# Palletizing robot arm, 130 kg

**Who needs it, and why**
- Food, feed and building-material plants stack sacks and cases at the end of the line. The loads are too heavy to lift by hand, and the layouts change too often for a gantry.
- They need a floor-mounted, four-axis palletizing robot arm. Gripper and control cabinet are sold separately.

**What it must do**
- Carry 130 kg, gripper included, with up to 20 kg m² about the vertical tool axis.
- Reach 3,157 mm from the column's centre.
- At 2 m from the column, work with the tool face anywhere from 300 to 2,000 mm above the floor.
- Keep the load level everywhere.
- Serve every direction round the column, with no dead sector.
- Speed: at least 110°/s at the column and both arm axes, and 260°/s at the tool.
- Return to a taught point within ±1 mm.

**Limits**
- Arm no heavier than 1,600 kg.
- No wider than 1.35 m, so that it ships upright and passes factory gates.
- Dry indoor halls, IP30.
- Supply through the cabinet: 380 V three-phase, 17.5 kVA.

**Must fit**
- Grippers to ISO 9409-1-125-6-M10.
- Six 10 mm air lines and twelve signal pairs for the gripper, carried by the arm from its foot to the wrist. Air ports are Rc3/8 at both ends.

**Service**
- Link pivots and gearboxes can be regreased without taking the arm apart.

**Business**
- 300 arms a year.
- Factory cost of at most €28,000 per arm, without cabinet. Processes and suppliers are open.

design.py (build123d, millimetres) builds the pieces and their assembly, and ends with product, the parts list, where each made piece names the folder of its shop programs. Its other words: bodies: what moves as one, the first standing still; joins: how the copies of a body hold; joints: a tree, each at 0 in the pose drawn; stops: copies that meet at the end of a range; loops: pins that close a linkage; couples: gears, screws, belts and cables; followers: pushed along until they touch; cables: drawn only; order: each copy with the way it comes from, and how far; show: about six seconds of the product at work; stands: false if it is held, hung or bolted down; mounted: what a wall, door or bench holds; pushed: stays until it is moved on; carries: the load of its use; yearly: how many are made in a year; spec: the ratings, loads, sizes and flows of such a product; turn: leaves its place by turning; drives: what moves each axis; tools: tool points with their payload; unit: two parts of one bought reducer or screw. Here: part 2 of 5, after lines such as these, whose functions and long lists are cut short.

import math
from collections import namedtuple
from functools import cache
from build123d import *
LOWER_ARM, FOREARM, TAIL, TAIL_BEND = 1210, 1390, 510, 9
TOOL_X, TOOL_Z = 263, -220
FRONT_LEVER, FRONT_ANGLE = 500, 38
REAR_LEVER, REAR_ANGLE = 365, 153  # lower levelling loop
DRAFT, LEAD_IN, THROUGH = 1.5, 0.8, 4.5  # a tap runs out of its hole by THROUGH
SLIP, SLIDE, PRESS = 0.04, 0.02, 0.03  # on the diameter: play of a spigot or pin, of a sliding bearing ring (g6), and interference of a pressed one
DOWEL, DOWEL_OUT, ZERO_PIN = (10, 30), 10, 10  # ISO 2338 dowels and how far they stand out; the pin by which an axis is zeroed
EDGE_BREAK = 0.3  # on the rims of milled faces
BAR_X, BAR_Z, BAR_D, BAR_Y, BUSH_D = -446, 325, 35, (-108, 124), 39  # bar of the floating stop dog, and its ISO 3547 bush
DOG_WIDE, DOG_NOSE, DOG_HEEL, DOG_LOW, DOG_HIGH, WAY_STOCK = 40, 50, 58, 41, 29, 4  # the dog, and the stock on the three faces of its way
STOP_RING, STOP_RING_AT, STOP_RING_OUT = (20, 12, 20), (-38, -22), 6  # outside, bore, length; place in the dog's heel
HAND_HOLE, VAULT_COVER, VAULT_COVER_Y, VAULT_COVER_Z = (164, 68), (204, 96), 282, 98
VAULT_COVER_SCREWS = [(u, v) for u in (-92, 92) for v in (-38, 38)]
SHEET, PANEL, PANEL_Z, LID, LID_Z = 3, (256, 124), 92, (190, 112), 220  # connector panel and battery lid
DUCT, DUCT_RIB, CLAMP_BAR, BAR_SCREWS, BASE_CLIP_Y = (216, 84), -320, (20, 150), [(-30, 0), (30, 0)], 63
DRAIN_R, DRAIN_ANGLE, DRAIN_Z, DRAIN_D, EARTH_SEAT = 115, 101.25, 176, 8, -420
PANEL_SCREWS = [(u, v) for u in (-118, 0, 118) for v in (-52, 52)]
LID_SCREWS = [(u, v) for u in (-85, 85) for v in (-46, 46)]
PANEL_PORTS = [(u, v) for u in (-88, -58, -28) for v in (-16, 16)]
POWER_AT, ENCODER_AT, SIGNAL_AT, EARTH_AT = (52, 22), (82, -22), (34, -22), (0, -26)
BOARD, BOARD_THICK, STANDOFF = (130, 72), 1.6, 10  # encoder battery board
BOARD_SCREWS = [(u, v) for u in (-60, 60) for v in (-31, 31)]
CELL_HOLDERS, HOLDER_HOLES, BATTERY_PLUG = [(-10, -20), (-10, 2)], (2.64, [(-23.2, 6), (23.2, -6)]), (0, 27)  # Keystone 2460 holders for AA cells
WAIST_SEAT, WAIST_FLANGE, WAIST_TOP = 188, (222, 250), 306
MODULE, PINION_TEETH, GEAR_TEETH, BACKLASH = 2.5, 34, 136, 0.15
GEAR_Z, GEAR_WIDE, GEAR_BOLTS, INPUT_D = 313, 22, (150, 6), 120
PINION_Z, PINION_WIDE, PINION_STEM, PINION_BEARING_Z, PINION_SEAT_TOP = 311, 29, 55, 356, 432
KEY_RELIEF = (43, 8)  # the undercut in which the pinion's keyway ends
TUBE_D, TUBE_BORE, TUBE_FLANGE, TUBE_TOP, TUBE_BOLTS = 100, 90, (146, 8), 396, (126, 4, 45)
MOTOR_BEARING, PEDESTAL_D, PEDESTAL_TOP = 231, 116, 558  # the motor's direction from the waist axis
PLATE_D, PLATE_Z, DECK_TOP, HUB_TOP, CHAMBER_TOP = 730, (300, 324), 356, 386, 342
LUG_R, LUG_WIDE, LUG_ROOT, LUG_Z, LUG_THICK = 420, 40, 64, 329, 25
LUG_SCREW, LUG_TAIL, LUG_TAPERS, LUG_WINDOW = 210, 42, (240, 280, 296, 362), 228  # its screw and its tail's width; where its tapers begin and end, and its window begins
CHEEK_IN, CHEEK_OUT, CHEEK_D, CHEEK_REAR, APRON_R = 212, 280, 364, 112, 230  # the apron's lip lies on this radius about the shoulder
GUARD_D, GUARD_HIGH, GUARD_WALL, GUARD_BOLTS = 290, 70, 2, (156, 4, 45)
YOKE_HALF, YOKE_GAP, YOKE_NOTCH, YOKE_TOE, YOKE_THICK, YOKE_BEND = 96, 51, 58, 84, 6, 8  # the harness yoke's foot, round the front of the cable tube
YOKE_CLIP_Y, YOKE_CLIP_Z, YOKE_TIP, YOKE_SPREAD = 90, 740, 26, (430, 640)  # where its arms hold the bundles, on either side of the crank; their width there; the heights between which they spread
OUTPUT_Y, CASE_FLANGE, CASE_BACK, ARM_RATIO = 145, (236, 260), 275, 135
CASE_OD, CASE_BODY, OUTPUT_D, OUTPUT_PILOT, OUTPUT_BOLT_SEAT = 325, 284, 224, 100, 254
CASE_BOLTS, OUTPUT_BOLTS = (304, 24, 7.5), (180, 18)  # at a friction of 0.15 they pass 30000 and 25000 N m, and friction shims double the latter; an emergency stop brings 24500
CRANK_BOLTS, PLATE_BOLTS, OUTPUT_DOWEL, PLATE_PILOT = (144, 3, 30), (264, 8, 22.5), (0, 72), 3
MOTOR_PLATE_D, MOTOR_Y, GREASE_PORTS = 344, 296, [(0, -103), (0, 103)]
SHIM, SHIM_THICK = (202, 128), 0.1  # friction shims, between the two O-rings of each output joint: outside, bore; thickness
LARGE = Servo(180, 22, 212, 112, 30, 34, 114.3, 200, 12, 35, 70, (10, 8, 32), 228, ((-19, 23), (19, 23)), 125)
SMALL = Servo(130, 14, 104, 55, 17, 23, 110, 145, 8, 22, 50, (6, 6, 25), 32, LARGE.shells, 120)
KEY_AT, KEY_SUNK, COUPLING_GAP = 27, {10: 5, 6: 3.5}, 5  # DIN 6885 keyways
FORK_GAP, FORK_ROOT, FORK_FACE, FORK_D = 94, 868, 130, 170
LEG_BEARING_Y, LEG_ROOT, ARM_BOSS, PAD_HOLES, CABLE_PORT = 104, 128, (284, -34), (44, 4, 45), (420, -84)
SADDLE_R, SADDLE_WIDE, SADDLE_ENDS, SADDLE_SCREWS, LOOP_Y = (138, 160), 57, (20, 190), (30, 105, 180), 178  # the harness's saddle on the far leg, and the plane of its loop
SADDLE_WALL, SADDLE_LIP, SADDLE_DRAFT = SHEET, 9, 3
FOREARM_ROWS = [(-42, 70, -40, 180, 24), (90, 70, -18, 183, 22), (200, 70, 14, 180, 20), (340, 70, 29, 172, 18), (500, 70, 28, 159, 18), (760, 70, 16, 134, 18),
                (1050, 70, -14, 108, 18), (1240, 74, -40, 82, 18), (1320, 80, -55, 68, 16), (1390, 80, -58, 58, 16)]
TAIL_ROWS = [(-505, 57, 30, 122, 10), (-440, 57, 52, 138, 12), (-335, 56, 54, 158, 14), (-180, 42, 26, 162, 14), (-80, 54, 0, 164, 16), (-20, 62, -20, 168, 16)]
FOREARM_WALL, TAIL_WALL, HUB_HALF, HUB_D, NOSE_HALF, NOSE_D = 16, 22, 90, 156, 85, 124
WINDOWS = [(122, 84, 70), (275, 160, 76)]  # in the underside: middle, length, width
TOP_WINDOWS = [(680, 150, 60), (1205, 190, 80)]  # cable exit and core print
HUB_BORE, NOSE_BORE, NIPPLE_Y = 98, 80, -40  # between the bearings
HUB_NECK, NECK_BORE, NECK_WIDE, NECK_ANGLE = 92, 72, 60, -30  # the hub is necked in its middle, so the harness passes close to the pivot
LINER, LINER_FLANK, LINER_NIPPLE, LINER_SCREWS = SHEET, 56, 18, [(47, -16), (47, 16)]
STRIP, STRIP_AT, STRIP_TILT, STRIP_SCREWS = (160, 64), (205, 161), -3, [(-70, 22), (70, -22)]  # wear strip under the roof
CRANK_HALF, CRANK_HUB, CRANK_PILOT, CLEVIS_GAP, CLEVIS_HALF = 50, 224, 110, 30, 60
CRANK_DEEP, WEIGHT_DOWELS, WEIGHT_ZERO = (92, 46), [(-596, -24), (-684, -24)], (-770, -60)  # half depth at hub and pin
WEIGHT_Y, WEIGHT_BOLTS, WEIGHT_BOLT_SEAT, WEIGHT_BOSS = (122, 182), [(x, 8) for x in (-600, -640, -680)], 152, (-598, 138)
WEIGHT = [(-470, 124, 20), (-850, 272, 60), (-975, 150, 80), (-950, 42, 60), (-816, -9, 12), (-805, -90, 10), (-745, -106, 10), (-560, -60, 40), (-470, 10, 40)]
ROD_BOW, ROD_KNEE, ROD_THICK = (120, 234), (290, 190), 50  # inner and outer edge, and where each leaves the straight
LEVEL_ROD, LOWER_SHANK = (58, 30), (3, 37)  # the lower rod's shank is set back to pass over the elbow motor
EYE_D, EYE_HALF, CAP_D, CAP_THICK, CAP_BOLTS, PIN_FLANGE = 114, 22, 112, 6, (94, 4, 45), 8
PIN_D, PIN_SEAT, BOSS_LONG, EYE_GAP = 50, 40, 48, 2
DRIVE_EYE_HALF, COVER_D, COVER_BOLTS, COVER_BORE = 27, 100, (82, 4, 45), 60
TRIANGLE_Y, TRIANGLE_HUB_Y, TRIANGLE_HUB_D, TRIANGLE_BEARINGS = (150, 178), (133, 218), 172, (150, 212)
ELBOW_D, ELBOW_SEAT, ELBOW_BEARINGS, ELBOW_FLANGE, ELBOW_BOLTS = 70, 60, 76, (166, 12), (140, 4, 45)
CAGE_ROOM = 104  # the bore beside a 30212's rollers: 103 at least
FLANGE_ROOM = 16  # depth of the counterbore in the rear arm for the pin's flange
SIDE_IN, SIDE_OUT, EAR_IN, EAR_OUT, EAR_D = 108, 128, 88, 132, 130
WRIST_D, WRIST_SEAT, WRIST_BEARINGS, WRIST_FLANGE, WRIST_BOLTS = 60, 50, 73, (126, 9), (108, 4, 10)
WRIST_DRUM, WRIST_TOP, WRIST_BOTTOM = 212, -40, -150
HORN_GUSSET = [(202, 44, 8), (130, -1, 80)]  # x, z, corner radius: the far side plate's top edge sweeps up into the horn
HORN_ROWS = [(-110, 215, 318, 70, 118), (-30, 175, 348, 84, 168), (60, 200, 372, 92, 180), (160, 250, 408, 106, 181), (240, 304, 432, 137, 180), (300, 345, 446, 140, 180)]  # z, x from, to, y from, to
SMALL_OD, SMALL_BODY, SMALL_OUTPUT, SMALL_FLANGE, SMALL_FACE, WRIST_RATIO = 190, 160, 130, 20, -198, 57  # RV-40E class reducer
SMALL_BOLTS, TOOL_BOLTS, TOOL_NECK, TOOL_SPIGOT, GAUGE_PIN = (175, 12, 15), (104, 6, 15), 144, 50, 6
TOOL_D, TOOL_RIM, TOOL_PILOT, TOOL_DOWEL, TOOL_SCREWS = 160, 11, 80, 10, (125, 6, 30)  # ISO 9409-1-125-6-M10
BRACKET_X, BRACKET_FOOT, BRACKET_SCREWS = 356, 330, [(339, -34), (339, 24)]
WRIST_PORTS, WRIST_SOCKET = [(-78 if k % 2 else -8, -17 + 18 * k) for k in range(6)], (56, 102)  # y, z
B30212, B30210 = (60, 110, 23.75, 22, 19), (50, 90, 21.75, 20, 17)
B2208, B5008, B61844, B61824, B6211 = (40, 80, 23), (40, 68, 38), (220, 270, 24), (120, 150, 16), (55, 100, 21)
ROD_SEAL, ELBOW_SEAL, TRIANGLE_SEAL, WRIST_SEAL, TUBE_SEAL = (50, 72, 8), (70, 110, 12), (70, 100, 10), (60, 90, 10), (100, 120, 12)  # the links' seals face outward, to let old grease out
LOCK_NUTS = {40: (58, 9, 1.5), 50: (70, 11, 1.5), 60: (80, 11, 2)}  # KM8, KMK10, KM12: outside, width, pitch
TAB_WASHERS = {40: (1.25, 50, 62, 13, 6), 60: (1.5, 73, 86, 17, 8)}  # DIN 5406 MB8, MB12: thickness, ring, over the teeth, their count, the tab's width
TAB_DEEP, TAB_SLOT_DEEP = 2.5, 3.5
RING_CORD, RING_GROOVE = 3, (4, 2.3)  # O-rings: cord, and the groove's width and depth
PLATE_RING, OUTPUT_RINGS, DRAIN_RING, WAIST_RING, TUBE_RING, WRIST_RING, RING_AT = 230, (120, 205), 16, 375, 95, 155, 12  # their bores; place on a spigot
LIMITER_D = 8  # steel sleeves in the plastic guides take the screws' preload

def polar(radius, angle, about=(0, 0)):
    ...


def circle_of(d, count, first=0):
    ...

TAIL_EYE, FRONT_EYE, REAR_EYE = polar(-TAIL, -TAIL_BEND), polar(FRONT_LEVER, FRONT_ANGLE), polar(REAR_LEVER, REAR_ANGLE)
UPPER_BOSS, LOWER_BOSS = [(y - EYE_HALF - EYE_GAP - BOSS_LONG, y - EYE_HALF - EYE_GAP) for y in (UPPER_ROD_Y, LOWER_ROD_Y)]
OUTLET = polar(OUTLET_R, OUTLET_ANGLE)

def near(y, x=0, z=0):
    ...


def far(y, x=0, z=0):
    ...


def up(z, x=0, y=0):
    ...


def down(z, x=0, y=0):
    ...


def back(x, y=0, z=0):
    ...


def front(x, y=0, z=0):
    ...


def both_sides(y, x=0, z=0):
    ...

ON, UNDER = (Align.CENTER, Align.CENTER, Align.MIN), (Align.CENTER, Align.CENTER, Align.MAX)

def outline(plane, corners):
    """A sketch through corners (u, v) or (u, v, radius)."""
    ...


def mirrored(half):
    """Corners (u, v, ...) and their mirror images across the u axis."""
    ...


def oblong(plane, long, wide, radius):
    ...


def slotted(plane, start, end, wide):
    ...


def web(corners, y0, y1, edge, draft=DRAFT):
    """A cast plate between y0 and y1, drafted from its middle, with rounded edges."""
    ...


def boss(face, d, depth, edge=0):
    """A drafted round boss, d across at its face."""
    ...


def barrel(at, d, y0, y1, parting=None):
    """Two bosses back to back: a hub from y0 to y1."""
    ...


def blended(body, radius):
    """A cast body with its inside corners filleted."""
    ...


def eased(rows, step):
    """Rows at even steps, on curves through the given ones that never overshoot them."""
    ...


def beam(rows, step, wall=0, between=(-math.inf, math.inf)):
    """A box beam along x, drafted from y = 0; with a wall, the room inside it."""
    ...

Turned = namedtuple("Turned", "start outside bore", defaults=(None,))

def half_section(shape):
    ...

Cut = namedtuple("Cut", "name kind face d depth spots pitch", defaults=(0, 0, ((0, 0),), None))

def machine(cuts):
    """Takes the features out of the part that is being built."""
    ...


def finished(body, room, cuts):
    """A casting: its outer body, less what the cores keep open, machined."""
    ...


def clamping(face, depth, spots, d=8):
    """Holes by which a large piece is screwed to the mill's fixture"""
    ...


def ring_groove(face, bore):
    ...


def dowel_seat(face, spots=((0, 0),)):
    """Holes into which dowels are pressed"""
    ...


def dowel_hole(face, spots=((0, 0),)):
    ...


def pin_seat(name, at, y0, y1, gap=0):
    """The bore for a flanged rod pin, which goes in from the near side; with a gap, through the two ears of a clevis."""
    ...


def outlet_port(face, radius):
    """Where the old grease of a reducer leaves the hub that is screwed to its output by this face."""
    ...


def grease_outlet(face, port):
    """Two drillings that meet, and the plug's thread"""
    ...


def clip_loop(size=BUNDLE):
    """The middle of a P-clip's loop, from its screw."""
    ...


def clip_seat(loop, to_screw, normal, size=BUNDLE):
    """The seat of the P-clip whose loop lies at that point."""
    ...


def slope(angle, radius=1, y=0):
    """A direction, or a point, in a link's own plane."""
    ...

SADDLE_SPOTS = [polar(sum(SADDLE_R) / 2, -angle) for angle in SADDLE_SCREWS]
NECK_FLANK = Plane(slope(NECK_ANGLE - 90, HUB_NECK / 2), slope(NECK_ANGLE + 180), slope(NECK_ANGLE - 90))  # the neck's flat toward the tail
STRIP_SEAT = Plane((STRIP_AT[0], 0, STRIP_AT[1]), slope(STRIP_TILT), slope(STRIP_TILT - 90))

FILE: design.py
FOREARM_NIPPLES = [NECK_FLANK.shift_origin(NECK_FLANK.from_local_coords((LINER_NIPPLE, 0, 0))), down(-NOSE_D / 2 - 2, FOREARM, NIPPLE_Y)]
FOREARM_CLIPS = [clip_seat((345, 0, 81), (0, 1, 0), slope(-112)), clip_seat((850, 38, 151), (0, -1, 0), (0, 0, 1))]  # over the second window, and on the beam
FOREARM_CUTS = [  # warm aluminium grows away from steel, so these bearing seats have twice the interference
    *[cut for face in both_sides(HUB_HALF) for cut in (
        Cut("hub", "face", face), Cut("hub bore", "bore", face, NECK_BORE, HUB_HALF),
        Cut("elbow bearing seat", "fit", face, B30212[1] - PRESS, HUB_HALF - ELBOW_BEARINGS + B30212[2]),
        Cut("room for the cage", "bore", face.offset(ELBOW_BEARINGS - B30212[2] - HUB_HALF), HUB_BORE, 5))],
    *[cut for face in both_sides(NOSE_HALF, FOREARM) for cut in (
        Cut("nose", "face", face), Cut("nose bore", "bore", face, NOSE_BORE, NOSE_HALF),
        Cut("wrist bearing seat", "fit", face, B30210[1] - PRESS, NOSE_HALF - WRIST_BEARINGS + B30210[2]))],
    *pin_seat("tail pin", TAIL_EYE, -CLEVIS_HALF, CLEVIS_HALF, 2 * CLEVIS_GAP),
    *[cut for seat in FOREARM_NIPPLES for cut in (Cut("grease way", "drill", seat, 5, 34), Cut("grease nipple", "tap", seat, 6, 10))],
    Cut("liner screws", "tap", NECK_FLANK, 6, 12, LINER_SCREWS),
    Cut("wear strip screws", "tap", STRIP_SEAT, 6, 10.5, STRIP_SCREWS),
    *[Cut("harness clip", "tap", seat, 6, 14) for seat in FOREARM_CLIPS],
    Cut("dress pack hole", "tap", near(-80, 1315, 44), 6, 12),
    *[clamping(face, 48, [(0, 0)]) for at in ((-350, 51), (-316, 51), (812, 0), (880, -5)) for face in both_sides(46, *at)],
]


@cache
def forearm_body():
    with BuildPart() as arm:
        add(beam(FOREARM_ROWS, 50))
        add(beam(TAIL_ROWS, 30))
        # the flanks swell toward the hub
        loft([outline(front(x), [(-half, low), (half, low), (half, crease), (64, top), (-64, top), (-half, crease)])
              for x, half, low, crease, top in ((-38, 87, -30, 140, 166), (350, 68, 56, 68, 72))], ruled=True)
        add(barrel((0, 0), HUB_D, -HUB_HALF, HUB_HALF))
        add(barrel((FOREARM, 0), NOSE_D, -NOSE_HALF, NOSE_HALF))
        add(barrel(TAIL_EYE, EYE_D, -CLEVIS_HALF, CLEVIS_HALF))
        add(web([(735, 24), (790, -6, 30), (890, -14, 30), (950, 2)], -46, 46, 4))  # pads under beam and tail
        add(web([(-372, 70), (-362, 42, 8), (-304, 42, 8), (-294, 70)], -30, 30, 4))
        add(boss(FOREARM_CLIPS[1], 64, 12, 1.5))
    return arm.part


@cache
def forearm_room():
    with BuildPart() as neck:
        with Locations(near(0)):
            Cylinder(HUB_D / 2 + 22, NECK_WIDE)
        extrude(slotted(near(0), (0, 0), polar(-HUB_D, NECK_ANGLE), HUB_NECK), NECK_WIDE, both=True, mode=Mode.SUBTRACT)
        fillet([edge for face in neck.faces().filter_by(Axis.Y) for edge in face.edges()], 4)
    with BuildPart() as room:
        add(beam(FOREARM_ROWS, 50, FOREARM_WALL, (0, 1345)))
        add(beam(TAIL_ROWS, 30, TAIL_WALL, (-450, -40)))
        extrude(oblong(front(-70, 0, 112), 56, 60, 12), 100)
        with Locations(near(0), near(0, FOREARM)):
            Cylinder(74, 200, mode=Mode.SUBTRACT)
        add(neck.part)
        for x, long, wide in WINDOWS:
            extrude(oblong(up(70, x), long, wide, wide / 2 - 3), -160)
        for x, long, wide in TOP_WINDOWS:
            extrude(oblong(up(40, x), long, wide, wide / 2 - 3), 140)
        add(boss(FOREARM_CLIPS[0], 24, 64, 2), mode=Mode.SUBTRACT)
        extrude(oblong(STRIP_SEAT, *STRIP, 6), -10, mode=Mode.SUBTRACT)
        extrude(oblong(up(0, TAIL_EYE[0]), 190, 2 * CLEVIS_GAP, 14), 190)
    return room.part


def make_forearm():
    return finished(forearm_body(), forearm_room(), FOREARM_CUTS)


# Crank and counterweight
CRANK_OUTLET = outlet_port(far(CRANK_HALF), CRANK_HUB / 2 + 1)
CRANK_CUTS = [
    Cut("hub", "face", far(CRANK_HALF)),
    Cut("shaft register", "seat", far(CRANK_HALF), CRANK_PILOT, 10),
    Cut("output screws", "tap", far(CRANK_HALF), 16, 40, circle_of(*OUTPUT_BOLTS)),
    Cut("shaft screws", "tap", far(CRANK_HALF), 8, 18, circle_of(*CRANK_BOLTS)),
    dowel_hole(far(CRANK_HALF), [OUTPUT_DOWEL]),
    *grease_outlet(far(CRANK_HALF), CRANK_OUTLET),
    *[ring_groove(far(CRANK_HALF), bore) for bore in OUTPUT_RINGS],
    *pin_seat("crank pin", (-TAIL, 0), -CLEVIS_HALF, CLEVIS_HALF, 2 * CLEVIS_GAP),
    *[dowel_seat(far(CLEVIS_HALF, *at)) for at in WEIGHT_DOWELS],
    Cut("counterweight screws", "tap", far(CLEVIS_HALF), 16, CLEVIS_HALF - CLEVIS_GAP + THROUGH, WEIGHT_BOLTS),
    clamping(far(CLEVIS_HALF), 70, [(-150, -30), (-150, 30), (-315, -15), (-315, 15)]),
]
WEIGHT_PAD = [(-704, -40, 20), (-576, -40, 20), (-576, 24, 20), (-704, 24, 20)]


@cache
def crank_body():
    with BuildPart() as crank:
        add(web(mirrored([(0, CRANK_DEEP[0]), (-TAIL, CRANK_DEEP[1])]), 3 - CRANK_HALF, CRANK_HALF - 3, 8))
        for way in (-1, 1):  # pockets leave an I section
            add(web(mirrored([(-130, 60, 16), (-340, 36, 16)]), *sorted((way * 10, way * 110)), 8), mode=Mode.SUBTRACT)
        add(barrel((0, 0), CRANK_HUB, -CRANK_HALF, CRANK_HALF))
        add(barrel((-TAIL, 0), EYE_D, -CLEVIS_HALF, CLEVIS_HALF))
        extrude(outline(near(CLEVIS_HALF), [WEIGHT_PAD[0], (-TAIL, -52), (-TAIL, 44), WEIGHT_PAD[3]]), CLEVIS_HALF - CLEVIS_GAP + 4, taper=-DRAFT)
    return blended(crank.part, 3)


@cache
def crank_room():
    with BuildPart() as room:
        extrude(oblong(up(0, -TAIL - 45), 380, 2 * CLEVIS_GAP, 14), 100, both=True)
        add([boss(far(CRANK_HALF + 40), 90, 100), boss(far(6), 140, CRANK_HALF + 46, 10)])
    return room.part


def make_crank():
    return finished(crank_body(), crank_room(), CRANK_CUTS)


COUNTERWEIGHT_CUTS = [
    Cut("pad", "face", near(CLEVIS_HALF, *WEIGHT_BOLTS[1])),
    Cut("screw seats", "counterbore", far(WEIGHT_Y[1]), 26, WEIGHT_Y[1] - WEIGHT_BOLT_SEAT, WEIGHT_BOLTS),
    Cut("screws", "drill", far(WEIGHT_BOLT_SEAT), 17.5, WEIGHT_BOLT_SEAT - CLEVIS_HALF, WEIGHT_BOLTS),
    clamping(near(WEIGHT_Y[0] - 10), WEIGHT_Y[1] - WEIGHT_Y[0] + 10, [WEIGHT_BOSS, WEIGHT_ZERO]),
    dowel_hole(near(CLEVIS_HALF), WEIGHT_DOWELS),
    Cut("elbow's zero pin", "ream", near(WEIGHT_Y[0]), ZERO_PIN, WEIGHT_Y[1] - WEIGHT_Y[0], [WEIGHT_ZERO]),
]


@cache
def counterweight_body():
    with BuildPart() as weight:
        add(web(WEIGHT, *WEIGHT_Y, 8))
        extrude(outline(near(CLEVIS_HALF), WEIGHT_PAD), WEIGHT_Y[0] - CLEVIS_HALF + 4, dir=(0, 1, 0), taper=-DRAFT)
        add(boss(near(WEIGHT_Y[0] - 10, *WEIGHT_BOSS), 30, 14, 3))
    return blended(weight.part, 5)


def make_counterweight():
    return finished(counterweight_body(), None, COUNTERWEIGHT_CUTS)

# Levelling rods: each eye holds a seal, a shoulder and a cylindrical roller bearing, whose ribs guide the rod sideways
def rod_cuts(length, clamps):
    return [clamping(near(-EYE_HALF), 2 * EYE_HALF, clamps, 6.6)] + [cut for x in (0, length) for cut in (
        Cut("eye", "face", far(EYE_HALF, x)),
        Cut("bearing seat", "fit", far(EYE_HALF, x), B2208[1], EYE_HALF + B2208[2] / 2),
        Cut("shoulder", "bore", far(-B2208[2] / 2, x), 68, EYE_HALF - B2208[2] / 2),
        Cut("cover screws", "tap", far(EYE_HALF, x), 6, 17, circle_of(*CAP_BOLTS)),
        Cut("eye", "face", near(-EYE_HALF, x)),
        Cut("seal seat", "seat", near(-EYE_HALF, x), ROD_SEAL[1], ROD_SEAL[2]))]


ROD_BOSS = (LOWER_ARM / 2, sum(ROD_BOW) / 2)
# The drive rod's eyes hold sealed double-row bearings, each between a shoulder and a sunk cover
DRIVE_ROD_CUTS = [clamping(near(-DRIVE_EYE_HALF), 2 * DRIVE_EYE_HALF, [ROD_BOSS, (70, 55), (LOWER_ARM - 70, 55)], 6.6)] + [cut for x in (0, LOWER_ARM) for cut in (
    *(Cut("eye", "face", face) for face in both_sides(DRIVE_EYE_HALF, x)),
    Cut("cover recess", "bore", far(DRIVE_EYE_HALF, x), COVER_D + 1, CAP_THICK),
    Cut("bearing seat", "fit", far(DRIVE_EYE_HALF - CAP_THICK, x), B5008[1], DRIVE_EYE_HALF - CAP_THICK + B5008[2] / 2),
    Cut("shoulder", "bore", far(-B5008[2] / 2, x), COVER_BORE, DRIVE_EYE_HALF - B5008[2] / 2),
    Cut("cover screws", "tap", far(DRIVE_EYE_HALF - CAP_THICK, x), 6, 17, circle_of(*COVER_BOLTS)))]
LOWER_ROD_CUTS, UPPER_ROD_CUTS = (rod_cuts(length, [(85, z), (length - 85, z)]) for length, z in ((LOWER_ARM, sum(LOWER_SHANK) / 2), (FOREARM, 10)))


def rod_body(corners, thick, length, eye_half=EYE_HALF, bosses=()):
    with BuildPart() as rod:
        add(web(corners, -thick / 2, thick / 2, 6))
        for x in (0, length):
            add(barrel((x, 0), EYE_D, -eye_half, eye_half))
        for at in bosses:
            add(boss(near(-thick / 2 - 2, *at), 26, 6, 1.5))
    return blended(rod.part, 4)


@cache
def drive_rod_body():
    inner, outer = [(22, -36), (ROD_KNEE[0], ROD_BOW[0], 300)], [(-30, 36), (ROD_KNEE[1], ROD_BOW[1], 160)]
    upper = [[(LOWER_ARM - x, *rest) for x, *rest in edge[::-1]] for edge in (inner, outer)]
    bowed = rod_body(inner + upper[0] + (outer + upper[1])[::-1], ROD_THICK, LOWER_ARM, DRIVE_EYE_HALF, [ROD_BOSS])
    with BuildPart() as rod:
        add(bowed)
        add(web([(800, 128), (905, 102, 200), (980, 72, 20), (1020, 72), (930, 150)], -14, 14, 4))  # pad inside the upper knee
    return rod.part


def make_drive_rod():
    return finished(drive_rod_body(), None, DRIVE_ROD_CUTS)


@cache
def lower_rod_body():
    low, high = LOWER_SHANK
    return rod_body([(0, low), (LOWER_ARM, low), (LOWER_ARM, high), (0, high)], LEVEL_ROD[1], LOWER_ARM)


def make_lower_rod():
    return finished(lower_rod_body(), None, LOWER_ROD_CUTS)


@cache
def upper_rod_body():
    half = LEVEL_ROD[0] / 2
    under = [(0, -52), (270, -58, 40), (320, -half, 40)]
    return rod_body(under + [(FOREARM - x, *rest) for x, *rest in under[::-1]] + [(FOREARM, half), (0, half)], LEVEL_ROD[1], FOREARM)


def make_upper_rod():
    return finished(upper_rod_body(), None, UPPER_ROD_CUTS)


# Triangle
TRIANGLE_SHOULDER = TRIANGLE_BEARINGS[0] + B30212[2] - B30212[4]
TRIANGLE_CUTS = [
    Cut("hub", "face", far(TRIANGLE_HUB_Y[1])),
    Cut("bearing seat", "fit", far(TRIANGLE_HUB_Y[1]), B30212[1], TRIANGLE_HUB_Y[1] - TRIANGLE_SHOULDER),
    Cut("room for the cage", "bore", far(TRIANGLE_HUB_Y[1]), CAGE_ROOM, TRIANGLE_HUB_Y[1] - TRIANGLE_BEARINGS[0] + 2),
    Cut("cap screws", "tap", far(TRIANGLE_HUB_Y[1]), 6, 17, circle_of(*ELBOW_BOLTS)),
    ring_groove(far(TRIANGLE_HUB_Y[1]), OUTPUT_RINGS[0]),
    Cut("hub", "face", near(TRIANGLE_HUB_Y[0])),
    Cut("seal seat", "seat", near(TRIANGLE_HUB_Y[0]), TRIANGLE_SEAL[1], TRIANGLE_SHOULDER - TRIANGLE_HUB_Y[0]),
    *pin_seat("front pin", FRONT_EYE, *UPPER_BOSS),
    *pin_seat("rear pin", REAR_EYE, *LOWER_BOSS),
    Cut("room for the rear pin's flange", "counterbore", near(LOWER_BOSS[0] - FLANGE_ROOM, *REAR_EYE), CAP_D + 20, FLANGE_ROOM),
    clamping(near(TRIANGLE_Y[0]), TRIANGLE_Y[1] - TRIANGLE_Y[0], [polar(r, FRONT_ANGLE) for r in (130, 330)]),
    clamping(near(214), 58, [polar(250, REAR_ANGLE)]),
]


# The rear arm and the tie slant out to the lower rod's plane: where each starts, its width and its thickness
TRIANGLE_PARTING, TIE_END = sum(TRIANGLE_Y) / 2, Vector(REAR_EYE[0], sum(LOWER_BOSS) / 2 + 8, REAR_EYE[1])
TIES = [(Vector(0, 162, 0), 92, 48), (Vector(FRONT_EYE[0], TRIANGLE_Y[0] + 6, FRONT_EYE[1]), 46, 22)]


@cache
def triangle_body():
    with BuildPart() as triangle:
        add(web([polar(58, -52), polar(52, -52, FRONT_EYE), polar(34, 128, FRONT_EYE), polar(40, 128)], *TRIANGLE_Y, 6))
        for start, wide, thick in TIES:
            way, edge = (TIE_END - start).normalized(), (wide - thick * math.tan(math.radians(DRAFT))) / 2
            section = [(wide / 2, 0), (edge, thick / 2, 6), (-edge, thick / 2, 6), (-wide / 2, 0), (-edge, -thick / 2, 6), (edge, -thick / 2, 6)]
            extrude(outline(Plane(start + way * 40, way.cross(Vector(0, 1, 0)), way), section), (TIE_END - start).length - 65)
        add(barrel((0, 0), TRIANGLE_HUB_D, *TRIANGLE_HUB_Y, TRIANGLE_PARTING) + barrel(FRONT_EYE, EYE_D, *UPPER_BOSS, TRIANGLE_PARTING))
        add(barrel(REAR_EYE, EYE_D, *LOWER_BOSS))
    return blended(triangle.part, 3)


def make_triangle():
    return finished(triangle_body(), None, TRIANGLE_CUTS)


# Wrist housing
WRIST_MOTOR, SIDE_PAD, DRUM_PAD = up(WRIST_TOP, TOOL_X), near(-EAR_OUT, 104, -84), near(-110, TOOL_X + 26, -74)
WRIST_VENT, WRIST_NIPPLE = (front(TOOL_X + WRIST_DRUM / 2, 0, z) for z in (-80, -100))
WRIST_ROOF, WRIST_CLIP = 26, Plane((72, (SIDE_IN + SIDE_OUT) / 2, 46), (0, -1, 0), slope(60))  # the clip's post stands on the far side plate, next to the ear
WRIST_CUTS = [
    Cut("grease vent", "tap", WRIST_VENT, 10, 33 + THROUGH, pitch=1),
    Cut("grease nipple", "tap", WRIST_NIPPLE, 6, 33 + THROUGH),
    Cut("reducer face", "face", down(WRIST_BOTTOM, TOOL_X)),
    Cut("reducer seat", "seat", down(WRIST_BOTTOM, TOOL_X), SMALL_BODY, 22),
    Cut("case screws", "tap", down(WRIST_BOTTOM, TOOL_X), 8, 18, circle_of(*SMALL_BOLTS)),
    Cut("motor face", "face", WRIST_MOTOR),
    Cut("motor register", "seat", WRIST_MOTOR, SMALL.spigot, WRIST_ROOF),
    ring_groove(WRIST_MOTOR, SMALL.ring),
    Cut("motor screws", "tap", WRIST_MOTOR, SMALL.bolt, 18, circle_of(SMALL.circle, 4, 45)),
    Cut("bracket screws", "tap", up(WRIST_TOP), 6, 12, BRACKET_SCREWS),
    *[Cut("ear", "face", face) for face in both_sides(EAR_OUT)],
    *[Cut("wrist shaft bore", "seat", face, WRIST_D, EAR_OUT - EAR_IN) for face in both_sides(EAR_OUT)],
    Cut("harness clip", "tap", WRIST_CLIP, 6, 12),
    Cut("zero gauge", "ream", back(TOOL_X - 100, 0, WRIST_BOTTOM + 8), GAUGE_PIN, 10),  # a gauge with two pins sets the tool flange by it
    *[Cut("flange screws", "tap", face, 6, 15, circle_of(*WRIST_BOLTS)) for face in both_sides(EAR_OUT)],
    Cut("dress pack holes", "tap", SIDE_PAD, 6, 12, circle_of(58, 4, 45)),
    Cut("clamp holes", "tap", DRUM_PAD, 6, 12, [(0, -17), (0, 17)]),
    *pin_seat("horn pin", FRONT_EYE, *UPPER_BOSS),
    clamping(up(-46), 14, [(x, way * y) for x, y in ((140, 25), (140, 47), (140, 69), (162, 47), (162, 69), (162, 91)) for way in (-1, 1)]),
    clamping(near(80), 44, [(230, 0), (305, 0), (245, 60), (320, 60)]),
]


@cache
def wrist_body():
    with BuildPart() as horn:
        loft([oblong(up(z, (x0 + x1) / 2, (y0 + y1) / 2), x1 - x0, y1 - y0, 9) for z, x0, x1, y0, y1 in eased(HORN_ROWS, 24)])
        for pocket in ([(258, 130, 8), (306, 130, 8), (372, 246, 8), (338, 262, 8)], [(306, 100, 8), (368, 100, 8), (416, 244, 8), (388, 244, 8)]):  # three ribs remain
            add(web(pocket, 20, 162, 5), mode=Mode.SUBTRACT)
        add(web([(212, -50, 20), (312, -50, 20), (350, 84, 20), (232, 84, 20), (205, 10, 20)], 124, 260, 10), mode=Mode.SUBTRACT)  # pocket in its back
    with BuildPart() as wrist:
        for way, top in ((-1, [(208, -44, 8)]), (1, HORN_GUSSET)):
            add(web([(-40, -44), (34, -133, 16), (206, -133, 8), *top, (26, 56)], *sorted((way * SIDE_IN, way * SIDE_OUT)), 4))
        add([boss(face, EAR_D, EAR_OUT - EAR_IN) for face in both_sides(EAR_OUT)])
        extrude(outline(up(-128), [(128, -122), (204, -122), (240, -92), (240, 92), (204, 122), (128, 122)]), 82)  # bridge
        for y in (-56, 56):
            extrude(oblong(up(-140, 130, y), 104, 96, 10), 80, mode=Mode.SUBTRACT)
        add(horn.part)
        add(barrel(FRONT_EYE, EYE_D, *UPPER_BOSS))
        revolve(outline(near(0, TOOL_X), [(0, WRIST_BOTTOM), (99, WRIST_BOTTOM), (100, -134, 3), (WRIST_DRUM / 2, -130, 3), (WRIST_DRUM / 2, WRIST_TOP - 4), (0, WRIST_TOP - 4)]),
                Axis((TOOL_X, 0, 0), (0, 0, 1)))
        extrude(outline(WRIST_MOTOR, [(-68, -68, 12), (70, -68, 12), (94, -46), (94, 46), (70, 68, 12), (-68, 68, 12)]), -8)  # seat for motor and bracket
        extrude(oblong(SIDE_PAD, 64, 64, 12), -10)
        extrude(oblong(DRUM_PAD, 38, 56, 8), -22)
        add(boss(WRIST_CLIP, 18, 22, 1))
        add(boss(near(98, 218, -80), 40, 80, 10), mode=Mode.SUBTRACT)  # cored out where horn, drum and side plate meet
    return wrist.part


@cache
def wrist_room():
    """Grease room between motor and reducer"""
    with BuildPart() as room:
        add(boss(up(WRIST_TOP - WRIST_ROOF, TOOL_X), 146, 130, 8))
    return room.part


def make_wrist_housing():
    return finished(wrist_body(), wrist_room(), WRIST_CUTS)


# Pins, shafts, sleeves and caps: z = 0 is the face that bears on the casting
def turned(shape, cuts=()):
    with BuildPart() as piece:
        revolve(half_section(shape), Axis.Z)
        if cuts:
            machine(cuts)
    return piece.part


def sleeve(outside, bore, length):
    return Turned(0, [(outside, length)], [(bore, length)])


def spacer(outside, bore, length, housing, collar):
    """A spacer whose collar holds it in line in its housing until the shaft is in."""
    return Turned(0, [(outside, (length - collar) / 2), (housing - 1, (length + collar) / 2), (outside, length)], [(bore + 0.2, length)])


def grease_ways(shape):
    (outside, z0), (collar, z1), _ = shape.outside
    return [Cut("grease ways", "drill", up(z1), 5, z1 - z0, circle_of(round((outside + collar) / 2), 4))]


def rod_pin(shoulder, washer):
    return Turned(-PIN_FLANGE, [(CAP_D, 0), (PIN_D - SLIP, shoulder), (PIN_SEAT - SLIDE, washer + PIN_END)])


def tab_slot(d, washer, end):
    """A flat-bottomed slot along a thread, from beyond its end to under the tab washer"""
    return Cut("slot for the washer's tab", "slot", Plane((d / 2, 0, 0), (0, 0, 1), (1, 0, 0)), TAB_WASHERS[d][-1] + 1, TAB_SLOT_DEEP, [(end + 6, 0), (washer - 1, 0)])


EYE_INSET, PIN_END = EYE_HALF - B2208[2] / 2, LOCK_NUTS[PIN_SEAT][1] + 3
ROD_WASHER, CLEVIS_WASHER = BOSS_LONG + EYE_GAP + EYE_INSET + B2208[2], 2 * CLEVIS_HALF + 1
ROD_PIN, CLEVIS_PIN = rod_pin(ROD_WASHER - B2208[2], ROD_WASHER), rod_pin(CLEVIS_HALF - B5008[2] / 2, CLEVIS_WASHER)
ROD_PIN_SLOT, CLEVIS_PIN_SLOT = (tab_slot(PIN_SEAT, washer, washer + PIN_END) for washer in (ROD_WASHER, CLEVIS_WASHER))
CLEVIS_SLEEVE = sleeve(PIN_D - SLIP, PIN_SEAT + SLIP, CLEVIS_HALF + 1 - B5008[2] / 2)
PIN_CUTS = [Cut("flange screws", "countersink", down(-PIN_FLANGE), 6, PIN_FLANGE, circle_of(*CAP_BOLTS))]
CLEVIS_PIN_CUTS = [*PIN_CUTS, Cut("room for the grease gun", "counterbore", down(-PIN_FLANGE), 18, PIN_FLANGE), Cut("grease nipple", "tap", down(0), 6, 8),
                   Cut("grease way", "blind", down(0), 5, CLEVIS_HALF + 3), Cut("grease way", "drill", far(PIN_SEAT / 2, 0, CLEVIS_HALF), 3, PIN_SEAT / 2)]
EYE_CAP = Turned(-EYE_INSET, [(B2208[1] - SLIP, 0), (CAP_D, CAP_THICK), (24, 10)], [(70, 3), (0, 10)])
BEARING_COVER = Turned(B5008[2] / 2 + CAP_THICK - DRIVE_EYE_HALF, [(B5008[1] - 3 * SLIP, 0), (COVER_D, CAP_THICK)], [(COVER_BORE, CAP_THICK)])
CAP_CUTS = [Cut("cover screws", "countersink", up(CAP_THICK), 6, CAP_THICK, circle_of(*CAP_BOLTS)), Cut("grease nipple", "tap", up(10), 6, 8)]
COVER_CUTS = [Cut("cover screws", "countersink", up(CAP_THICK), 6, CAP_THICK, circle_of(*COVER_BOLTS))]


def make_rod_pin():
    return turned(ROD_PIN, [*PIN_CUTS, ROD_PIN_SLOT])


def make_clevis_pin():
    return turned(CLEVIS_PIN, [*CLEVIS_PIN_CUTS, CLEVIS_PIN_SLOT])


def make_clevis_sleeve():
    return turned(CLEVIS_SLEEVE)


def make_eye_cap():
    return turned(EYE_CAP, CAP_CUTS)


def make_bearing_cover():
    return turned(BEARING_COVER, COVER_CUTS)


# One nut draws the four elbow bearings together; the spacers, ground to suit each pair, set their preload
ELBOW_NUT_Y = TRIANGLE_BEARINGS[1] + TAB_WASHERS[ELBOW_SEAT][0]
ELBOW_END = FORK_FACE + 228
ELBOW_SHAFT = Turned(-ELBOW_FLANGE[1], [(ELBOW_FLANGE[0], 0), (ELBOW_D - SLIP, FORK_FACE - ELBOW_BEARINGS), (ELBOW_SEAT - SLIDE, ELBOW_END)])
ELBOW_SHAFT_CUTS = [Cut("flange screws", "countersink", down(-ELBOW_FLANGE[1]), 8, ELBOW_FLANGE[1], circle_of(*ELBOW_BOLTS)),
                    tab_slot(ELBOW_SEAT, FORK_FACE + TRIANGLE_BEARINGS[1], ELBOW_END)]
TRIANGLE_SPAN = TRIANGLE_BEARINGS[1] - TRIANGLE_BEARINGS[0]
ELBOW_SLEEVE = sleeve(ELBOW_D - SLIP, ELBOW_SEAT + SLIP, TRIANGLE_BEARINGS[0] - ELBOW_BEARINGS)
ELBOW_SPACER = sleeve(ELBOW_D, ELBOW_SEAT + 0.2, 2 * (ELBOW_BEARINGS - B30212[3]))
INNER_SPACER = spacer(ELBOW_D, ELBOW_SEAT, TRIANGLE_SPAN - 2 * B30212[3], HUB_BORE, 6)
OUTER_SPACER = sleeve(B30212[1] - 0.2, HUB_BORE, TRIANGLE_SPAN - 2 * B30212[2])
TRIANGLE_CAP = Turned(TRIANGLE_BEARINGS[1] - B30212[2] + B30212[4] - TRIANGLE_HUB_Y[1],
                      [(B30212[1] - 3 * SLIP, 0), (ELBOW_FLANGE[0], CAP_THICK), (112, 20)], [(CAGE_ROOM, -4), (96, 13), (0, 20)])
TRIANGLE_CAP_CUTS = [Cut("cap screws", "countersink", up(CAP_THICK), 6, CAP_THICK, circle_of(*ELBOW_BOLTS)), Cut("grease nipple", "tap", up(20), 6, 8)]


def make_elbow_shaft():
    return turned(ELBOW_SHAFT, ELBOW_SHAFT_CUTS)


def make_elbow_sleeve():
    return turned(ELBOW_SLEEVE)


def make_elbow_spacer():
    return turned(ELBOW_SPACER)


def make_inner_spacer():
    return turned(INNER_SPACER, grease_ways(INNER_SPACER))


def make_outer_spacer():
    return turned(OUTER_SPACER)


def make_triangle_cap():
    return turned(TRIANGLE_CAP, TRIANGLE_CAP_CUTS)


WRIST_SHAFT = Turned(-21, [(84, -WRIST_FLANGE[1]), (WRIST_FLANGE[0], 0), (WRIST_D - SLIP, EAR_OUT - WRIST_BEARINGS), (WRIST_SEAT - SLIDE, 2 * EAR_OUT + 15)])
WRIST_SHAFT_CUTS = [Cut("flange screws", "countersink", down(-WRIST_FLANGE[1]), 6, WRIST_FLANGE[1], circle_of(*WRIST_BOLTS)),
                    Cut("puller thread", "tap", down(WRIST_SHAFT.start), 12, 18)]
WRIST_SLEEVE = sleeve(WRIST_D - SLIP, WRIST_SEAT + SLIP, EAR_OUT + 1 - WRIST_BEARINGS)
WRIST_SPACER = spacer(WRIST_D, WRIST_SEAT, 2 * (WRIST_BEARINGS - B30210[3]), NOSE_BORE, 24)
WRIST_CAP = Turned(0, [(WRIST_FLANGE[0], WRIST_FLANGE[1]), (84, 21)], [(76, 17), (0, 21)])
WRIST_CAP_CUTS = [Cut("cap screws", "countersink", up(WRIST_FLANGE[1]), 6, WRIST_FLANGE[1], circle_of(*WRIST_BOLTS))]


def make_wrist_shaft():
    return turned(WRIST_SHAFT, WRIST_SHAFT_CUTS)


def make_wrist_sleeve():
    return turned(WRIST_SLEEVE)


def make_wrist_spacer():
    return turned(WRIST_SPACER, grease_ways(WRIST_SPACER))


def make_wrist_cap():
    return turned(WRIST_CAP, WRIST_CAP_CUTS)


# The elbow reducer's output screws clamp the crank shaft between reducer and crank; three small screws hold it to the crank until then.
# It carries the lower arm's far leg, whose bearing slides on it with 2 mm to spare each way
CRANK_BOLT_SEAT = 135
CRANK_SHAFT = Turned(CRANK_HALF - 8, [(CRANK_PILOT - 3 * SLIP, CRANK_HALF + SHIM_THICK), (B61844[0] - 4, LEG_BEARING_Y - 3), (B61844[0] - SLIP, LEG_BEARING_Y + B61844[2] + 2),
                                      (B61844[0] + 8, OUTPUT_Y - SHIM_THICK), (OUTPUT_PILOT - SLIP, OUTPUT_Y + 4)])
CRANK_SHAFT_CUTS = [Cut("screw seats", "counterbore", up(OUTPUT_Y), 14, OUTPUT_Y - CRANK_BOLT_SEAT, circle_of(*CRANK_BOLTS)),
                    Cut("crank screws", "drill", up(OUTPUT_Y), 9, OUTPUT_Y - CRANK_HALF, circle_of(*CRANK_BOLTS)),
                    Cut("output screws", "drill", up(OUTPUT_Y), 17.5, OUTPUT_Y - CRANK_HALF, circle_of(*OUTPUT_BOLTS)),
                    Cut("grease outlet", "drill", up(OUTPUT_Y), DRAIN_D + 1, OUTPUT_Y - CRANK_HALF, [OUTLET]),
                    dowel_seat(up(OUTPUT_Y, *OUTPUT_DOWEL)), dowel_seat(down(CRANK_HALF, *OUTPUT_DOWEL))]


def make_crank_shaft():
    return turned(CRANK_SHAFT, CRANK_SHAFT_CUTS)


# The motor plate closes a reducer's grease room, and its pilot in the case's bore centres the motor: z = 0 lies on the case
PLATE_THICK = MOTOR_Y - CASE_BACK
MOTOR_PLATE = [(OUTPUT_D - SLIP, 0), (CASE_OD - 1, CHEEK_OUT - CASE_BACK + 0.5), (MOTOR_PLATE_D, PLATE_THICK - 2), (CASE_BODY, PLATE_THICK)]
MOTOR_PLATE_CUTS = [Cut("screw seats", "counterbore", up(PLATE_THICK), 14, 9, circle_of(*PLATE_BOLTS)),
                    Cut("plate screws", "drill", up(PLATE_THICK - 9), 9, PLATE_THICK - 9, circle_of(*PLATE_BOLTS)),
                    Cut("motor screws", "tap", up(PLATE_THICK), LARGE.bolt, 16, circle_of(LARGE.circle, 4, 45)),  # blind, as they lie over the grease
                    Cut("grease ports", "tap", up(PLATE_THICK), 10, PLATE_THICK + PLATE_PILOT + THROUGH, GREASE_PORTS, 1),
                    Cut("motor register", "seat", up(PLATE_THICK), LARGE.spigot, PLATE_THICK + PLATE_PILOT), ring_groove(up(PLATE_THICK), LARGE.ring), ring_groove(down(0), PLATE_RING)]


def make_motor_plate():
    with BuildPart() as plate:
        for (_, low), (d, top) in zip([(0, -PLATE_PILOT), *MOTOR_PLATE], MOTOR_PLATE):
            with Locations(up(low)):
                Cylinder(d / 2, top - low, align=ON)
        chamfer(plate.edges().sort_by(Axis.Z)[0], LEAD_IN)
        circles = plate.edges().filter_by(GeomType.CIRCLE)
        chamfer([*circles.group_by(SortBy.RADIUS)[-1], circles.sort_by(Axis.Z)[-1]], EDGE_BREAK)
        machine(MOTOR_PLATE_CUTS)
    return plate.part


# First stage of the waist drive
def toothed(teeth):
    """The outline of an involute spur gear of 20 degrees."""
    pitch = MODULE * teeth / 2
    base, root, tip = pitch * math.cos(math.radians(20)), pitch - 1.25 * MODULE, pitch + MODULE

    def half_tooth(r):
        involute = [math.tan(a) - a for a in (math.radians(20), math.acos(min(base / r, 1)))]
        return math.degrees((math.pi * MODULE / 2 - BACKLASH) / (2 * pitch) + involute[0] - involute[1])

    edges = []
    for k in range(teeth):
        rising, falling, after = ([polar(r, 360 * (k + n) / teeth + way * half_tooth(r)) for r in (root, pitch, tip)] for n, way in ((0, -1), (0, 1), (1, -1)))
        edges += [Edge.make_three_point_arc(*rising), Edge.make_line(rising[2], falling[2]), Edge.make_three_point_arc(*falling[::-1]), Edge.make_line(falling[0], after[0])]
    return Face(Wire(edges))


def keyway(servo, mouth):
    """Takes a hub's keyway out of the part that is being built."""
    wide, high, long = servo.key
    with Locations(up(mouth)):
        Box(servo.shaft / 2 + high - KEY_SUNK[wide] + 0.3, wide, KEY_AT + long / 2, align=(Align.MIN, Align.CENTER, Align.MAX), mode=Mode.SUBTRACT)


PINION_LONG = PEDESTAL_TOP - COUPLING_GAP - PINION_Z
PINION_FLOOR = PEDESTAL_TOP - LARGE.reach - PINION_Z
PINION_SCREW_SEAT, KEYWAY_END = PINION_FLOOR - 34, PINION_LONG - KEY_AT - LARGE.key[2] / 2
WAIST_PINION = Turned(0, [(MODULE * (PINION_TEETH + 2), PINION_WIDE), (64, PINION_BEARING_Z - PINION_Z), (PINION_STEM + PRESS / 2, 70), (PINION_STEM - 1, PINION_LONG)],
                      [(14, PINION_SCREW_SEAT), (9, PINION_FLOOR), (LARGE.shaft, PINION_LONG)])
INPUT_SPACER = sleeve(INPUT_D + 10, INPUT_D + 0.2, CHAMBER_TOP + 2 - GEAR_Z - GEAR_WIDE)
GEAR_WINDOWS = (60, circle_of(236, 6, 30))
CENTRE_GEAR_CUTS = [Cut("screw seats", "counterbore", up(GEAR_WIDE), 14, 9, circle_of(*GEAR_BOLTS)),
                    Cut("screws", "drill", up(GEAR_WIDE - 9), 9, GEAR_WIDE - 9, circle_of(*GEAR_BOLTS)),
                    Cut("pilot", "seat", up(GEAR_WIDE), INPUT_D + 2 * SLIP, GEAR_WIDE), clamping(up(GEAR_WIDE), GEAR_WIDE, circle_of(260, 3))]


def make_waist_pinion():
    with BuildPart() as gaps:
        Cylinder(MODULE * PINION_TEETH, PINION_WIDE, align=ON)
        extrude(toothed(PINION_TEETH), PINION_WIDE, dir=(0, 0, 1), mode=Mode.SUBTRACT)
    with BuildPart() as pinion:
        revolve(half_section(WAIST_PINION), Axis.Z)
        add(gaps.part, mode=Mode.SUBTRACT)
        keyway(LARGE, PINION_LONG)
        with Locations(up(KEYWAY_END)):
            Cylinder(KEY_RELIEF[0] / 2, KEY_RELIEF[1], align=UNDER, mode=Mode.SUBTRACT)
    return pinion.part


def make_input_spacer():
    return turned(INPUT_SPACER)


def make_centre_gear():
    with BuildPart() as gear:
        extrude(toothed(GEAR_TEETH), GEAR_WIDE, dir=(0, 0, 1))
        with Locations(*GEAR_WINDOWS[1]):
            Cylinder(GEAR_WINDOWS[0] / 2, GEAR_WIDE, align=ON, mode=Mode.SUBTRACT)
        machine(CENTRE_GEAR_CUTS)
    return gear.part


CABLE_TUBE = Turned(-TUBE_FLANGE[1], [(TUBE_FLANGE[0], 0), (TUBE_D - SLIP, RING_AT - RING_GROOVE[0] / 2), (TUBE_RING + 0.3, RING_AT + RING_GROOVE[0] / 2),
                                      (TUBE_D - SLIP, TUBE_TOP - WAIST_SEAT)], [(TUBE_BORE, TUBE_TOP - WAIST_SEAT)])
CABLE_TUBE_CUTS = [Cut("flange screws", "drill", down(-TUBE_FLANGE[1]), 6.6, TUBE_FLANGE[1], circle_of(*TUBE_BOLTS))]
GUARD_HOLE, GUARD_BEND = 112, 8


def make_cable_tube():
    return turned(CABLE_TUBE, CABLE_TUBE_CUTS)


def make_cable_guard():
    with BuildPart() as guard:
        rim = GUARD_D / 2
        revolve(outline(Plane.XZ, [(GUARD_HOLE / 2, 0), (rim, 0, GUARD_BEND + GUARD_WALL), (rim, GUARD_HIGH), (rim - GUARD_WALL, GUARD_HIGH),
                                   (rim - GUARD_WALL, GUARD_WALL, GUARD_BEND), (GUARD_HOLE / 2, GUARD_WALL)]), Axis.Z)
        with Locations(*circle_of(*GUARD_BOLTS)):
            Hole(3.3)
    return guard.part


# Tool flange: z = 0 is the face for the gripper
FLANGE_DOWEL_ANGLE = 45
TOOL_THICK, FLANGE_DOWEL = SMALL_FACE - TOOL_Z, [polar(TOOL_BOLTS[0] / 2, FLANGE_DOWEL_ANGLE)]
TOOL_FLANGE = Turned(0, [(TOOL_D, TOOL_RIM), (TOOL_NECK, TOOL_THICK), (TOOL_SPIGOT - SLIP, TOOL_THICK + 4)], [(TOOL_PILOT, 8), (0, TOOL_THICK + 4)])
TOOL_FLANGE_CUTS = [Cut("screw seats", "counterbore", down(0), 17, 11, circle_of(*TOOL_BOLTS)),
                    Cut("flange screws", "drill", down(11), 11, TOOL_THICK - 11, circle_of(*TOOL_BOLTS)),
                    Cut("gripper screws", "tap", down(0), 10, TOOL_THICK, circle_of(*TOOL_SCREWS)),
                    Cut("gripper dowel", "ream", down(0, TOOL_SCREWS[0] / 2), TOOL_DOWEL, 12),
                    Cut("dowel seat", "ream", down(0), DOWEL[0], TOOL_THICK + 1, FLANGE_DOWEL),
                    Cut("zero gauge", "ream", back(-TOOL_D / 2, 0, TOOL_RIM / 2), GAUGE_PIN, 10)]


def make_tool_flange():
    return turned(TOOL_FLANGE, TOOL_FLANGE_CUTS)


# Waist stop: the turret's lug pushes the dog along its bar, so a post is met only past half a turn. The dog would jam at a friction of 0.4; its bush has 0.1.
# The dog's rings cushion a slow touch. In a runaway the dog lands flat on the post and the lug bends: at up to 125 kN, over 10 degrees of the waist,
# it takes the 7.4 kJ that arm, payload and rotor have at full speed and reach. A bent lug is unscrewed and renewed
STOP_BAR = Turned(0, [(BAR_D - SLIP, BAR_Y[1] - BAR_Y[0])])

DOG = [(-DOG_HEEL, -DOG_LOW, 5), (DOG_NOSE, -DOG_LOW, 5), (DOG_NOSE, DOG_HIGH, 5), (-DOG_HIGH, DOG_HIGH, 5), (-DOG_HEEL, 0, 5)]
STOP_DOG_CUTS = [Cut("bush seat", "seat", up(DOG_WIDE / 2), BUSH_D, DOG_WIDE),
                 *(Cut("ring seat", "counterbore", face, STOP_RING[0], STOP_RING[2] - STOP_RING_OUT) for face in (up(DOG_WIDE / 2, *STOP_RING_AT), down(-DOG_WIDE / 2, *STOP_RING_AT)))]
STOP_LUG_CUTS = [Cut("screw", "drill", up(LUG_THICK, LUG_SCREW), 13.5, LUG_THICK)]


def lug_blank():
    edge = [(LUG_SCREW, LUG_TAIL / 2), *((x, wide / 2, 40) for x, wide in zip(LUG_TAPERS, (LUG_TAIL, LUG_ROOT, LUG_ROOT, LUG_WIDE))), (LUG_R, LUG_WIDE / 2, 4)]
    with BuildSketch() as blank:
        add(outline(Plane.XY, mirrored(edge)[::-1]))
        with Locations((LUG_SCREW, 0)):
            Circle(LUG_TAIL / 2)
    return blank.sketch


def make_stop_lug():
    with BuildPart() as lug:
        extrude(lug_blank(), LUG_THICK)
        machine(STOP_LUG_CUTS)
    return lug.part


def make_stop_bar():
    return turned(STOP_BAR)


def make_stop_dog():
    with BuildPart() as dog:
        extrude(outline(up(0), DOG), DOG_WIDE / 2, both=True)
        machine(STOP_DOG_CUTS)
    return dog.part


# The base's two harness clips sit on a bar that comes out through the panel's opening: z = 0 lies on the duct's rib
CLIP_SEATS = [Plane((way * BASE_CLIP_Y, CLAMP_BAR[0] / 2, CLAMP_BAR[0] / 2), (way, 0, 0), (0, 1, 0)) for way in (1, -1)]
CLAMP_BAR_CUTS = [Cut("screws", "drill", up(CLAMP_BAR[0]), 6.6, CLAMP_BAR[0], BAR_SCREWS), *(Cut("harness clip", "tap", seat, 6, 12) for seat in CLIP_SEATS)]


def make_clamp_bar():
    with BuildPart() as bar:
        Box(CLAMP_BAR[1], CLAMP_BAR[0], CLAMP_BAR[0], align=ON)
        machine(CLAMP_BAR_CUTS)
    return bar.part


# Smooth guides on which the moving harness lies at shoulder and elbow
def saddle_side(wall):
    """Foot, band and lip: their outside, or their inside with a wall."""
    heel, lean = SADDLE_R[1] - 1 - wall, SADDLE_WIDE * math.tan(math.radians(SADDLE_DRAFT))
    return [(SADDLE_R[0], wall), (heel, wall, 4.5 - wall), (heel + lean, SADDLE_WIDE + wall, 5 + wall), (SADDLE_R[1] + SADDLE_LIP, SADDLE_WIDE + wall)]


def make_harness_saddle():
    first, last = (Plane.XZ.rotated((0, 0, -angle)) for angle in SADDLE_ENDS)
    with BuildPart() as saddle:
        revolve(outline(last, saddle_side(0) + saddle_side(SADDLE_WALL)[::-1]), Axis.Z, SADDLE_ENDS[1] - SADDLE_ENDS[0])
        for end, way, keep in ((first, 1, Keep.TOP), (last, -1, Keep.BOTTOM)):  # draft on the ends
            split(bisect_by=Plane(end.location * Pos(0, 0, 3 * way) * Rot(-DRAFT * way, 0, 0)), keep=keep)
        machine([Cut("screws", "drill", up(SADDLE_WALL), LIMITER_D, SADDLE_WALL, SADDLE_SPOTS)])
    return saddle.part


def make_hub_liner():
    """z = 0 lies on the neck's flank."""
    with BuildPart() as liner:
        for d, mode in ((HUB_NECK + 2 * LINER, Mode.ADD), (HUB_NECK, Mode.SUBTRACT)):
            extrude(slotted(near(0, 0, -HUB_NECK / 2), (0, 0), (HUB_D, 0), d), NECK_WIDE / 2 - 5, both=True, mode=mode)
        for x, z in ((LINER_FLANK, 0), (0, -HUB_NECK)):
            extrude(oblong(front(x, 0, z), HUB_D, HUB_NECK + 10, 1), 2 * HUB_D, mode=Mode.SUBTRACT)
        machine([Cut("screws", "drill", up(LINER), LIMITER_D, LINER, LINER_SCREWS), Cut("room for the grease gun", "drill", up(LINER, LINER_NIPPLE), 16, LINER)])
    return liner.part


def make_wear_strip():
    return sheet_cover(STRIP, STRIP_SCREWS, hole=LIMITER_D)


# Sheet pieces
SIGNAL_SHELL, ENCODER_SHELL, SHELL_PLAY = 32, 25, 0.4  # the two round sockets differ in shell and gender, so their cables can't be swapped
PORT_HOLE, SOCKET_HOLE, POWER_HOLE, POWER_SCREWS = 20 + SHELL_PLAY, SIGNAL_SHELL + SHELL_PLAY, (66, 34), [(u, v) for u in (-41.5, 41.5) for v in (-16, 16)]  # size 10B housing
BRACKET_BEND = 3
BRACKET = [(-45, WRIST_TOP + 6), (45, WRIST_TOP + 6), (45, -22, 4), (82, -22, 6), (82, 128, 10), (28, 128, 10), (28, 92, 6), (-98, 92, 6), (-98, -22, 6), (-45, -22, 4)]


def panel_blank():
    with BuildSketch() as blank:
        RectangleRounded(*PANEL, 6)
        for spots, d in (([*PANEL_SCREWS, EARTH_AT], 6.6), (PANEL_PORTS, PORT_HOLE), ([SIGNAL_AT], SOCKET_HOLE), ([ENCODER_AT], ENCODER_SHELL + SHELL_PLAY)):
            with Locations(*spots):
                Circle(d / 2, mode=Mode.SUBTRACT)
        with Locations(POWER_AT):
            RectangleRounded(*POWER_HOLE, 3, mode=Mode.SUBTRACT)
            with Locations(*POWER_SCREWS):
                Circle(2.25, mode=Mode.SUBTRACT)
    return blank.sketch


def make_connector_panel():
    with BuildPart() as panel:
        extrude(panel_blank(), SHEET)
    return panel.part


def sheet_cover(size, screws, board_screws=(), hole=6.6):
    with BuildPart() as cover:
        with BuildSketch():
            RectangleRounded(*size, 6)
            for spot in (*screws, *board_screws):
                with Locations(spot):
                    Circle((hole if spot in screws else 3.4) / 2, mode=Mode.SUBTRACT)
        extrude(amount=SHEET)
    return cover.part


def make_battery_lid():
    return sheet_cover(LID, LID_SCREWS, BOARD_SCREWS)


def make_vault_cover():
    return sheet_cover(VAULT_COVER, VAULT_COVER_SCREWS)


# The yoke stands under the guard's two front screws; its arms spread outside the twisting bundles, and the clips at their tips end the waist's twist
YOKE_X, YOKE_FOOT, YOKE_SCREWS, GUARD_SCREWS = clip_loop()[2], HUB_TOP + GUARD_WALL, circle_of(*GUARD_BOLTS)[::3], circle_of(*GUARD_BOLTS)[1:3]
YOKE_CLIPS = [clip_seat((0, way * YOKE_CLIP_Y, YOKE_CLIP_Z), (0, way, 0), (-1, 0, 0)) for way in (-1, 1)]
YOKE_KNEE, YOKE_HEEL = YOKE_FOOT + YOKE_THICK + YOKE_BEND, YOKE_X + YOKE_THICK + YOKE_BEND
YOKE_IN, YOKE_OUT, YOKE_TOP = YOKE_CLIPS[1].origin.Y - YOKE_TIP / 2, YOKE_CLIPS[1].origin.Y + YOKE_TIP / 2, YOKE_CLIP_Z + YOKE_TIP / 2
YOKE_ARM = [(YOKE_SPREAD[0], YOKE_GAP, 100), (YOKE_SPREAD[1], YOKE_IN, 100), (YOKE_TOP, YOKE_IN, 8),
            (YOKE_TOP, YOKE_OUT, 8), (YOKE_SPREAD[1], YOKE_OUT, 100), (YOKE_SPREAD[0], YOKE_HALF, 100)]  # z, y
YOKE_SOLE = [(YOKE_NOTCH, YOKE_GAP, 22), (YOKE_TOE, YOKE_HALF, 16)]  # x, y
YOKE_CUTS = [Cut("screws", "drill", up(YOKE_FOOT + YOKE_THICK), 6.6, YOKE_THICK, YOKE_SCREWS), *(Cut("harness clip", "tap", seat, 6, YOKE_THICK + THROUGH) for seat in YOKE_CLIPS)]


def make_harness_yoke():
    inside = YOKE_X + YOKE_THICK
    with BuildPart() as yoke:
        extrude(outline(near(YOKE_HALF), [(YOKE_HEEL + 1, YOKE_FOOT), (YOKE_HEEL + 1, YOKE_FOOT + YOKE_THICK), (inside, YOKE_FOOT + YOKE_THICK, YOKE_BEND), (inside, YOKE_KNEE + 1),
                                          (YOKE_X, YOKE_KNEE + 1), (YOKE_X, YOKE_FOOT, YOKE_BEND + YOKE_THICK)]), YOKE_HALF - YOKE_GAP, dir=(0, -1, 0))
        extrude(outline(front(YOKE_X), [(YOKE_GAP, YOKE_KNEE), *((y, z, radius) for z, y, radius in YOKE_ARM), (YOKE_HALF, YOKE_KNEE)]), YOKE_THICK, dir=(1, 0, 0))
        mirror(about=Plane.XZ)
        extrude(outline(up(YOKE_FOOT), mirrored([YOKE_SOLE[0], (YOKE_HEEL, YOKE_GAP), (YOKE_HEEL, YOKE_HALF), YOKE_SOLE[1]])), YOKE_THICK, dir=(0, 0, 1))
        machine(YOKE_CUTS)
    return yoke.part


def make_wrist_bracket():
    inside = BRACKET_X - SHEET
    with BuildPart() as bracket:
        extrude(outline(near(0), [(BRACKET_FOOT, WRIST_TOP), (BRACKET_X, WRIST_TOP, BRACKET_BEND + SHEET), (BRACKET_X, WRIST_TOP + 10), (inside, WRIST_TOP + 10),
                                  (inside, WRIST_TOP + SHEET, BRACKET_BEND), (BRACKET_FOOT, WRIST_TOP + SHEET)]), BRACKET[1][0], both=True)
        extrude(outline(front(inside), BRACKET), SHEET)
        machine([Cut("air ports", "drill", front(BRACKET_X), PORT_HOLE, SHEET, WRIST_PORTS), Cut("socket", "drill", front(BRACKET_X), SOCKET_HOLE, SHEET, [WRIST_SOCKET]),
                 Cut("screws", "drill", up(WRIST_TOP + SHEET), 6.6, SHEET, BRACKET_SCREWS)])
    return bracket.part


def make_battery_board():
    with BuildPart() as board:
        with BuildSketch():
            Rectangle(*BOARD)
            with Locations(*BOARD_SCREWS):
                Circle(1.6, mode=Mode.SUBTRACT)
            with Locations(*CELL_HOLDERS), Locations(*HOLDER_HOLES[1]):
                Circle(HOLDER_HOLES[0] / 2, mode=Mode.SUBTRACT)
        extrude(amount=BOARD_THICK)
    return board.part


# Bought units
def rings(*sizes):
    """A round body from rings (outside, bore, z from, z to)."""
    with BuildPart() as body:
        for outside, bore, z0, z1 in sizes:
            revolve(outline(Plane.XZ, [(bore / 2, z0), (outside / 2, z0), (outside / 2, z1), (bore / 2, z1)]), Axis.Z)
    return body.part


def drilled(body, cuts):
    with BuildPart() as unit:
        add(body)
        machine(cuts)
    return unit.part


def hexagon(plane, across):
    with BuildSketch(plane) as sketch:
        RegularPolygon(across / 2, 6, major_radius=False)
    return sketch.sketch
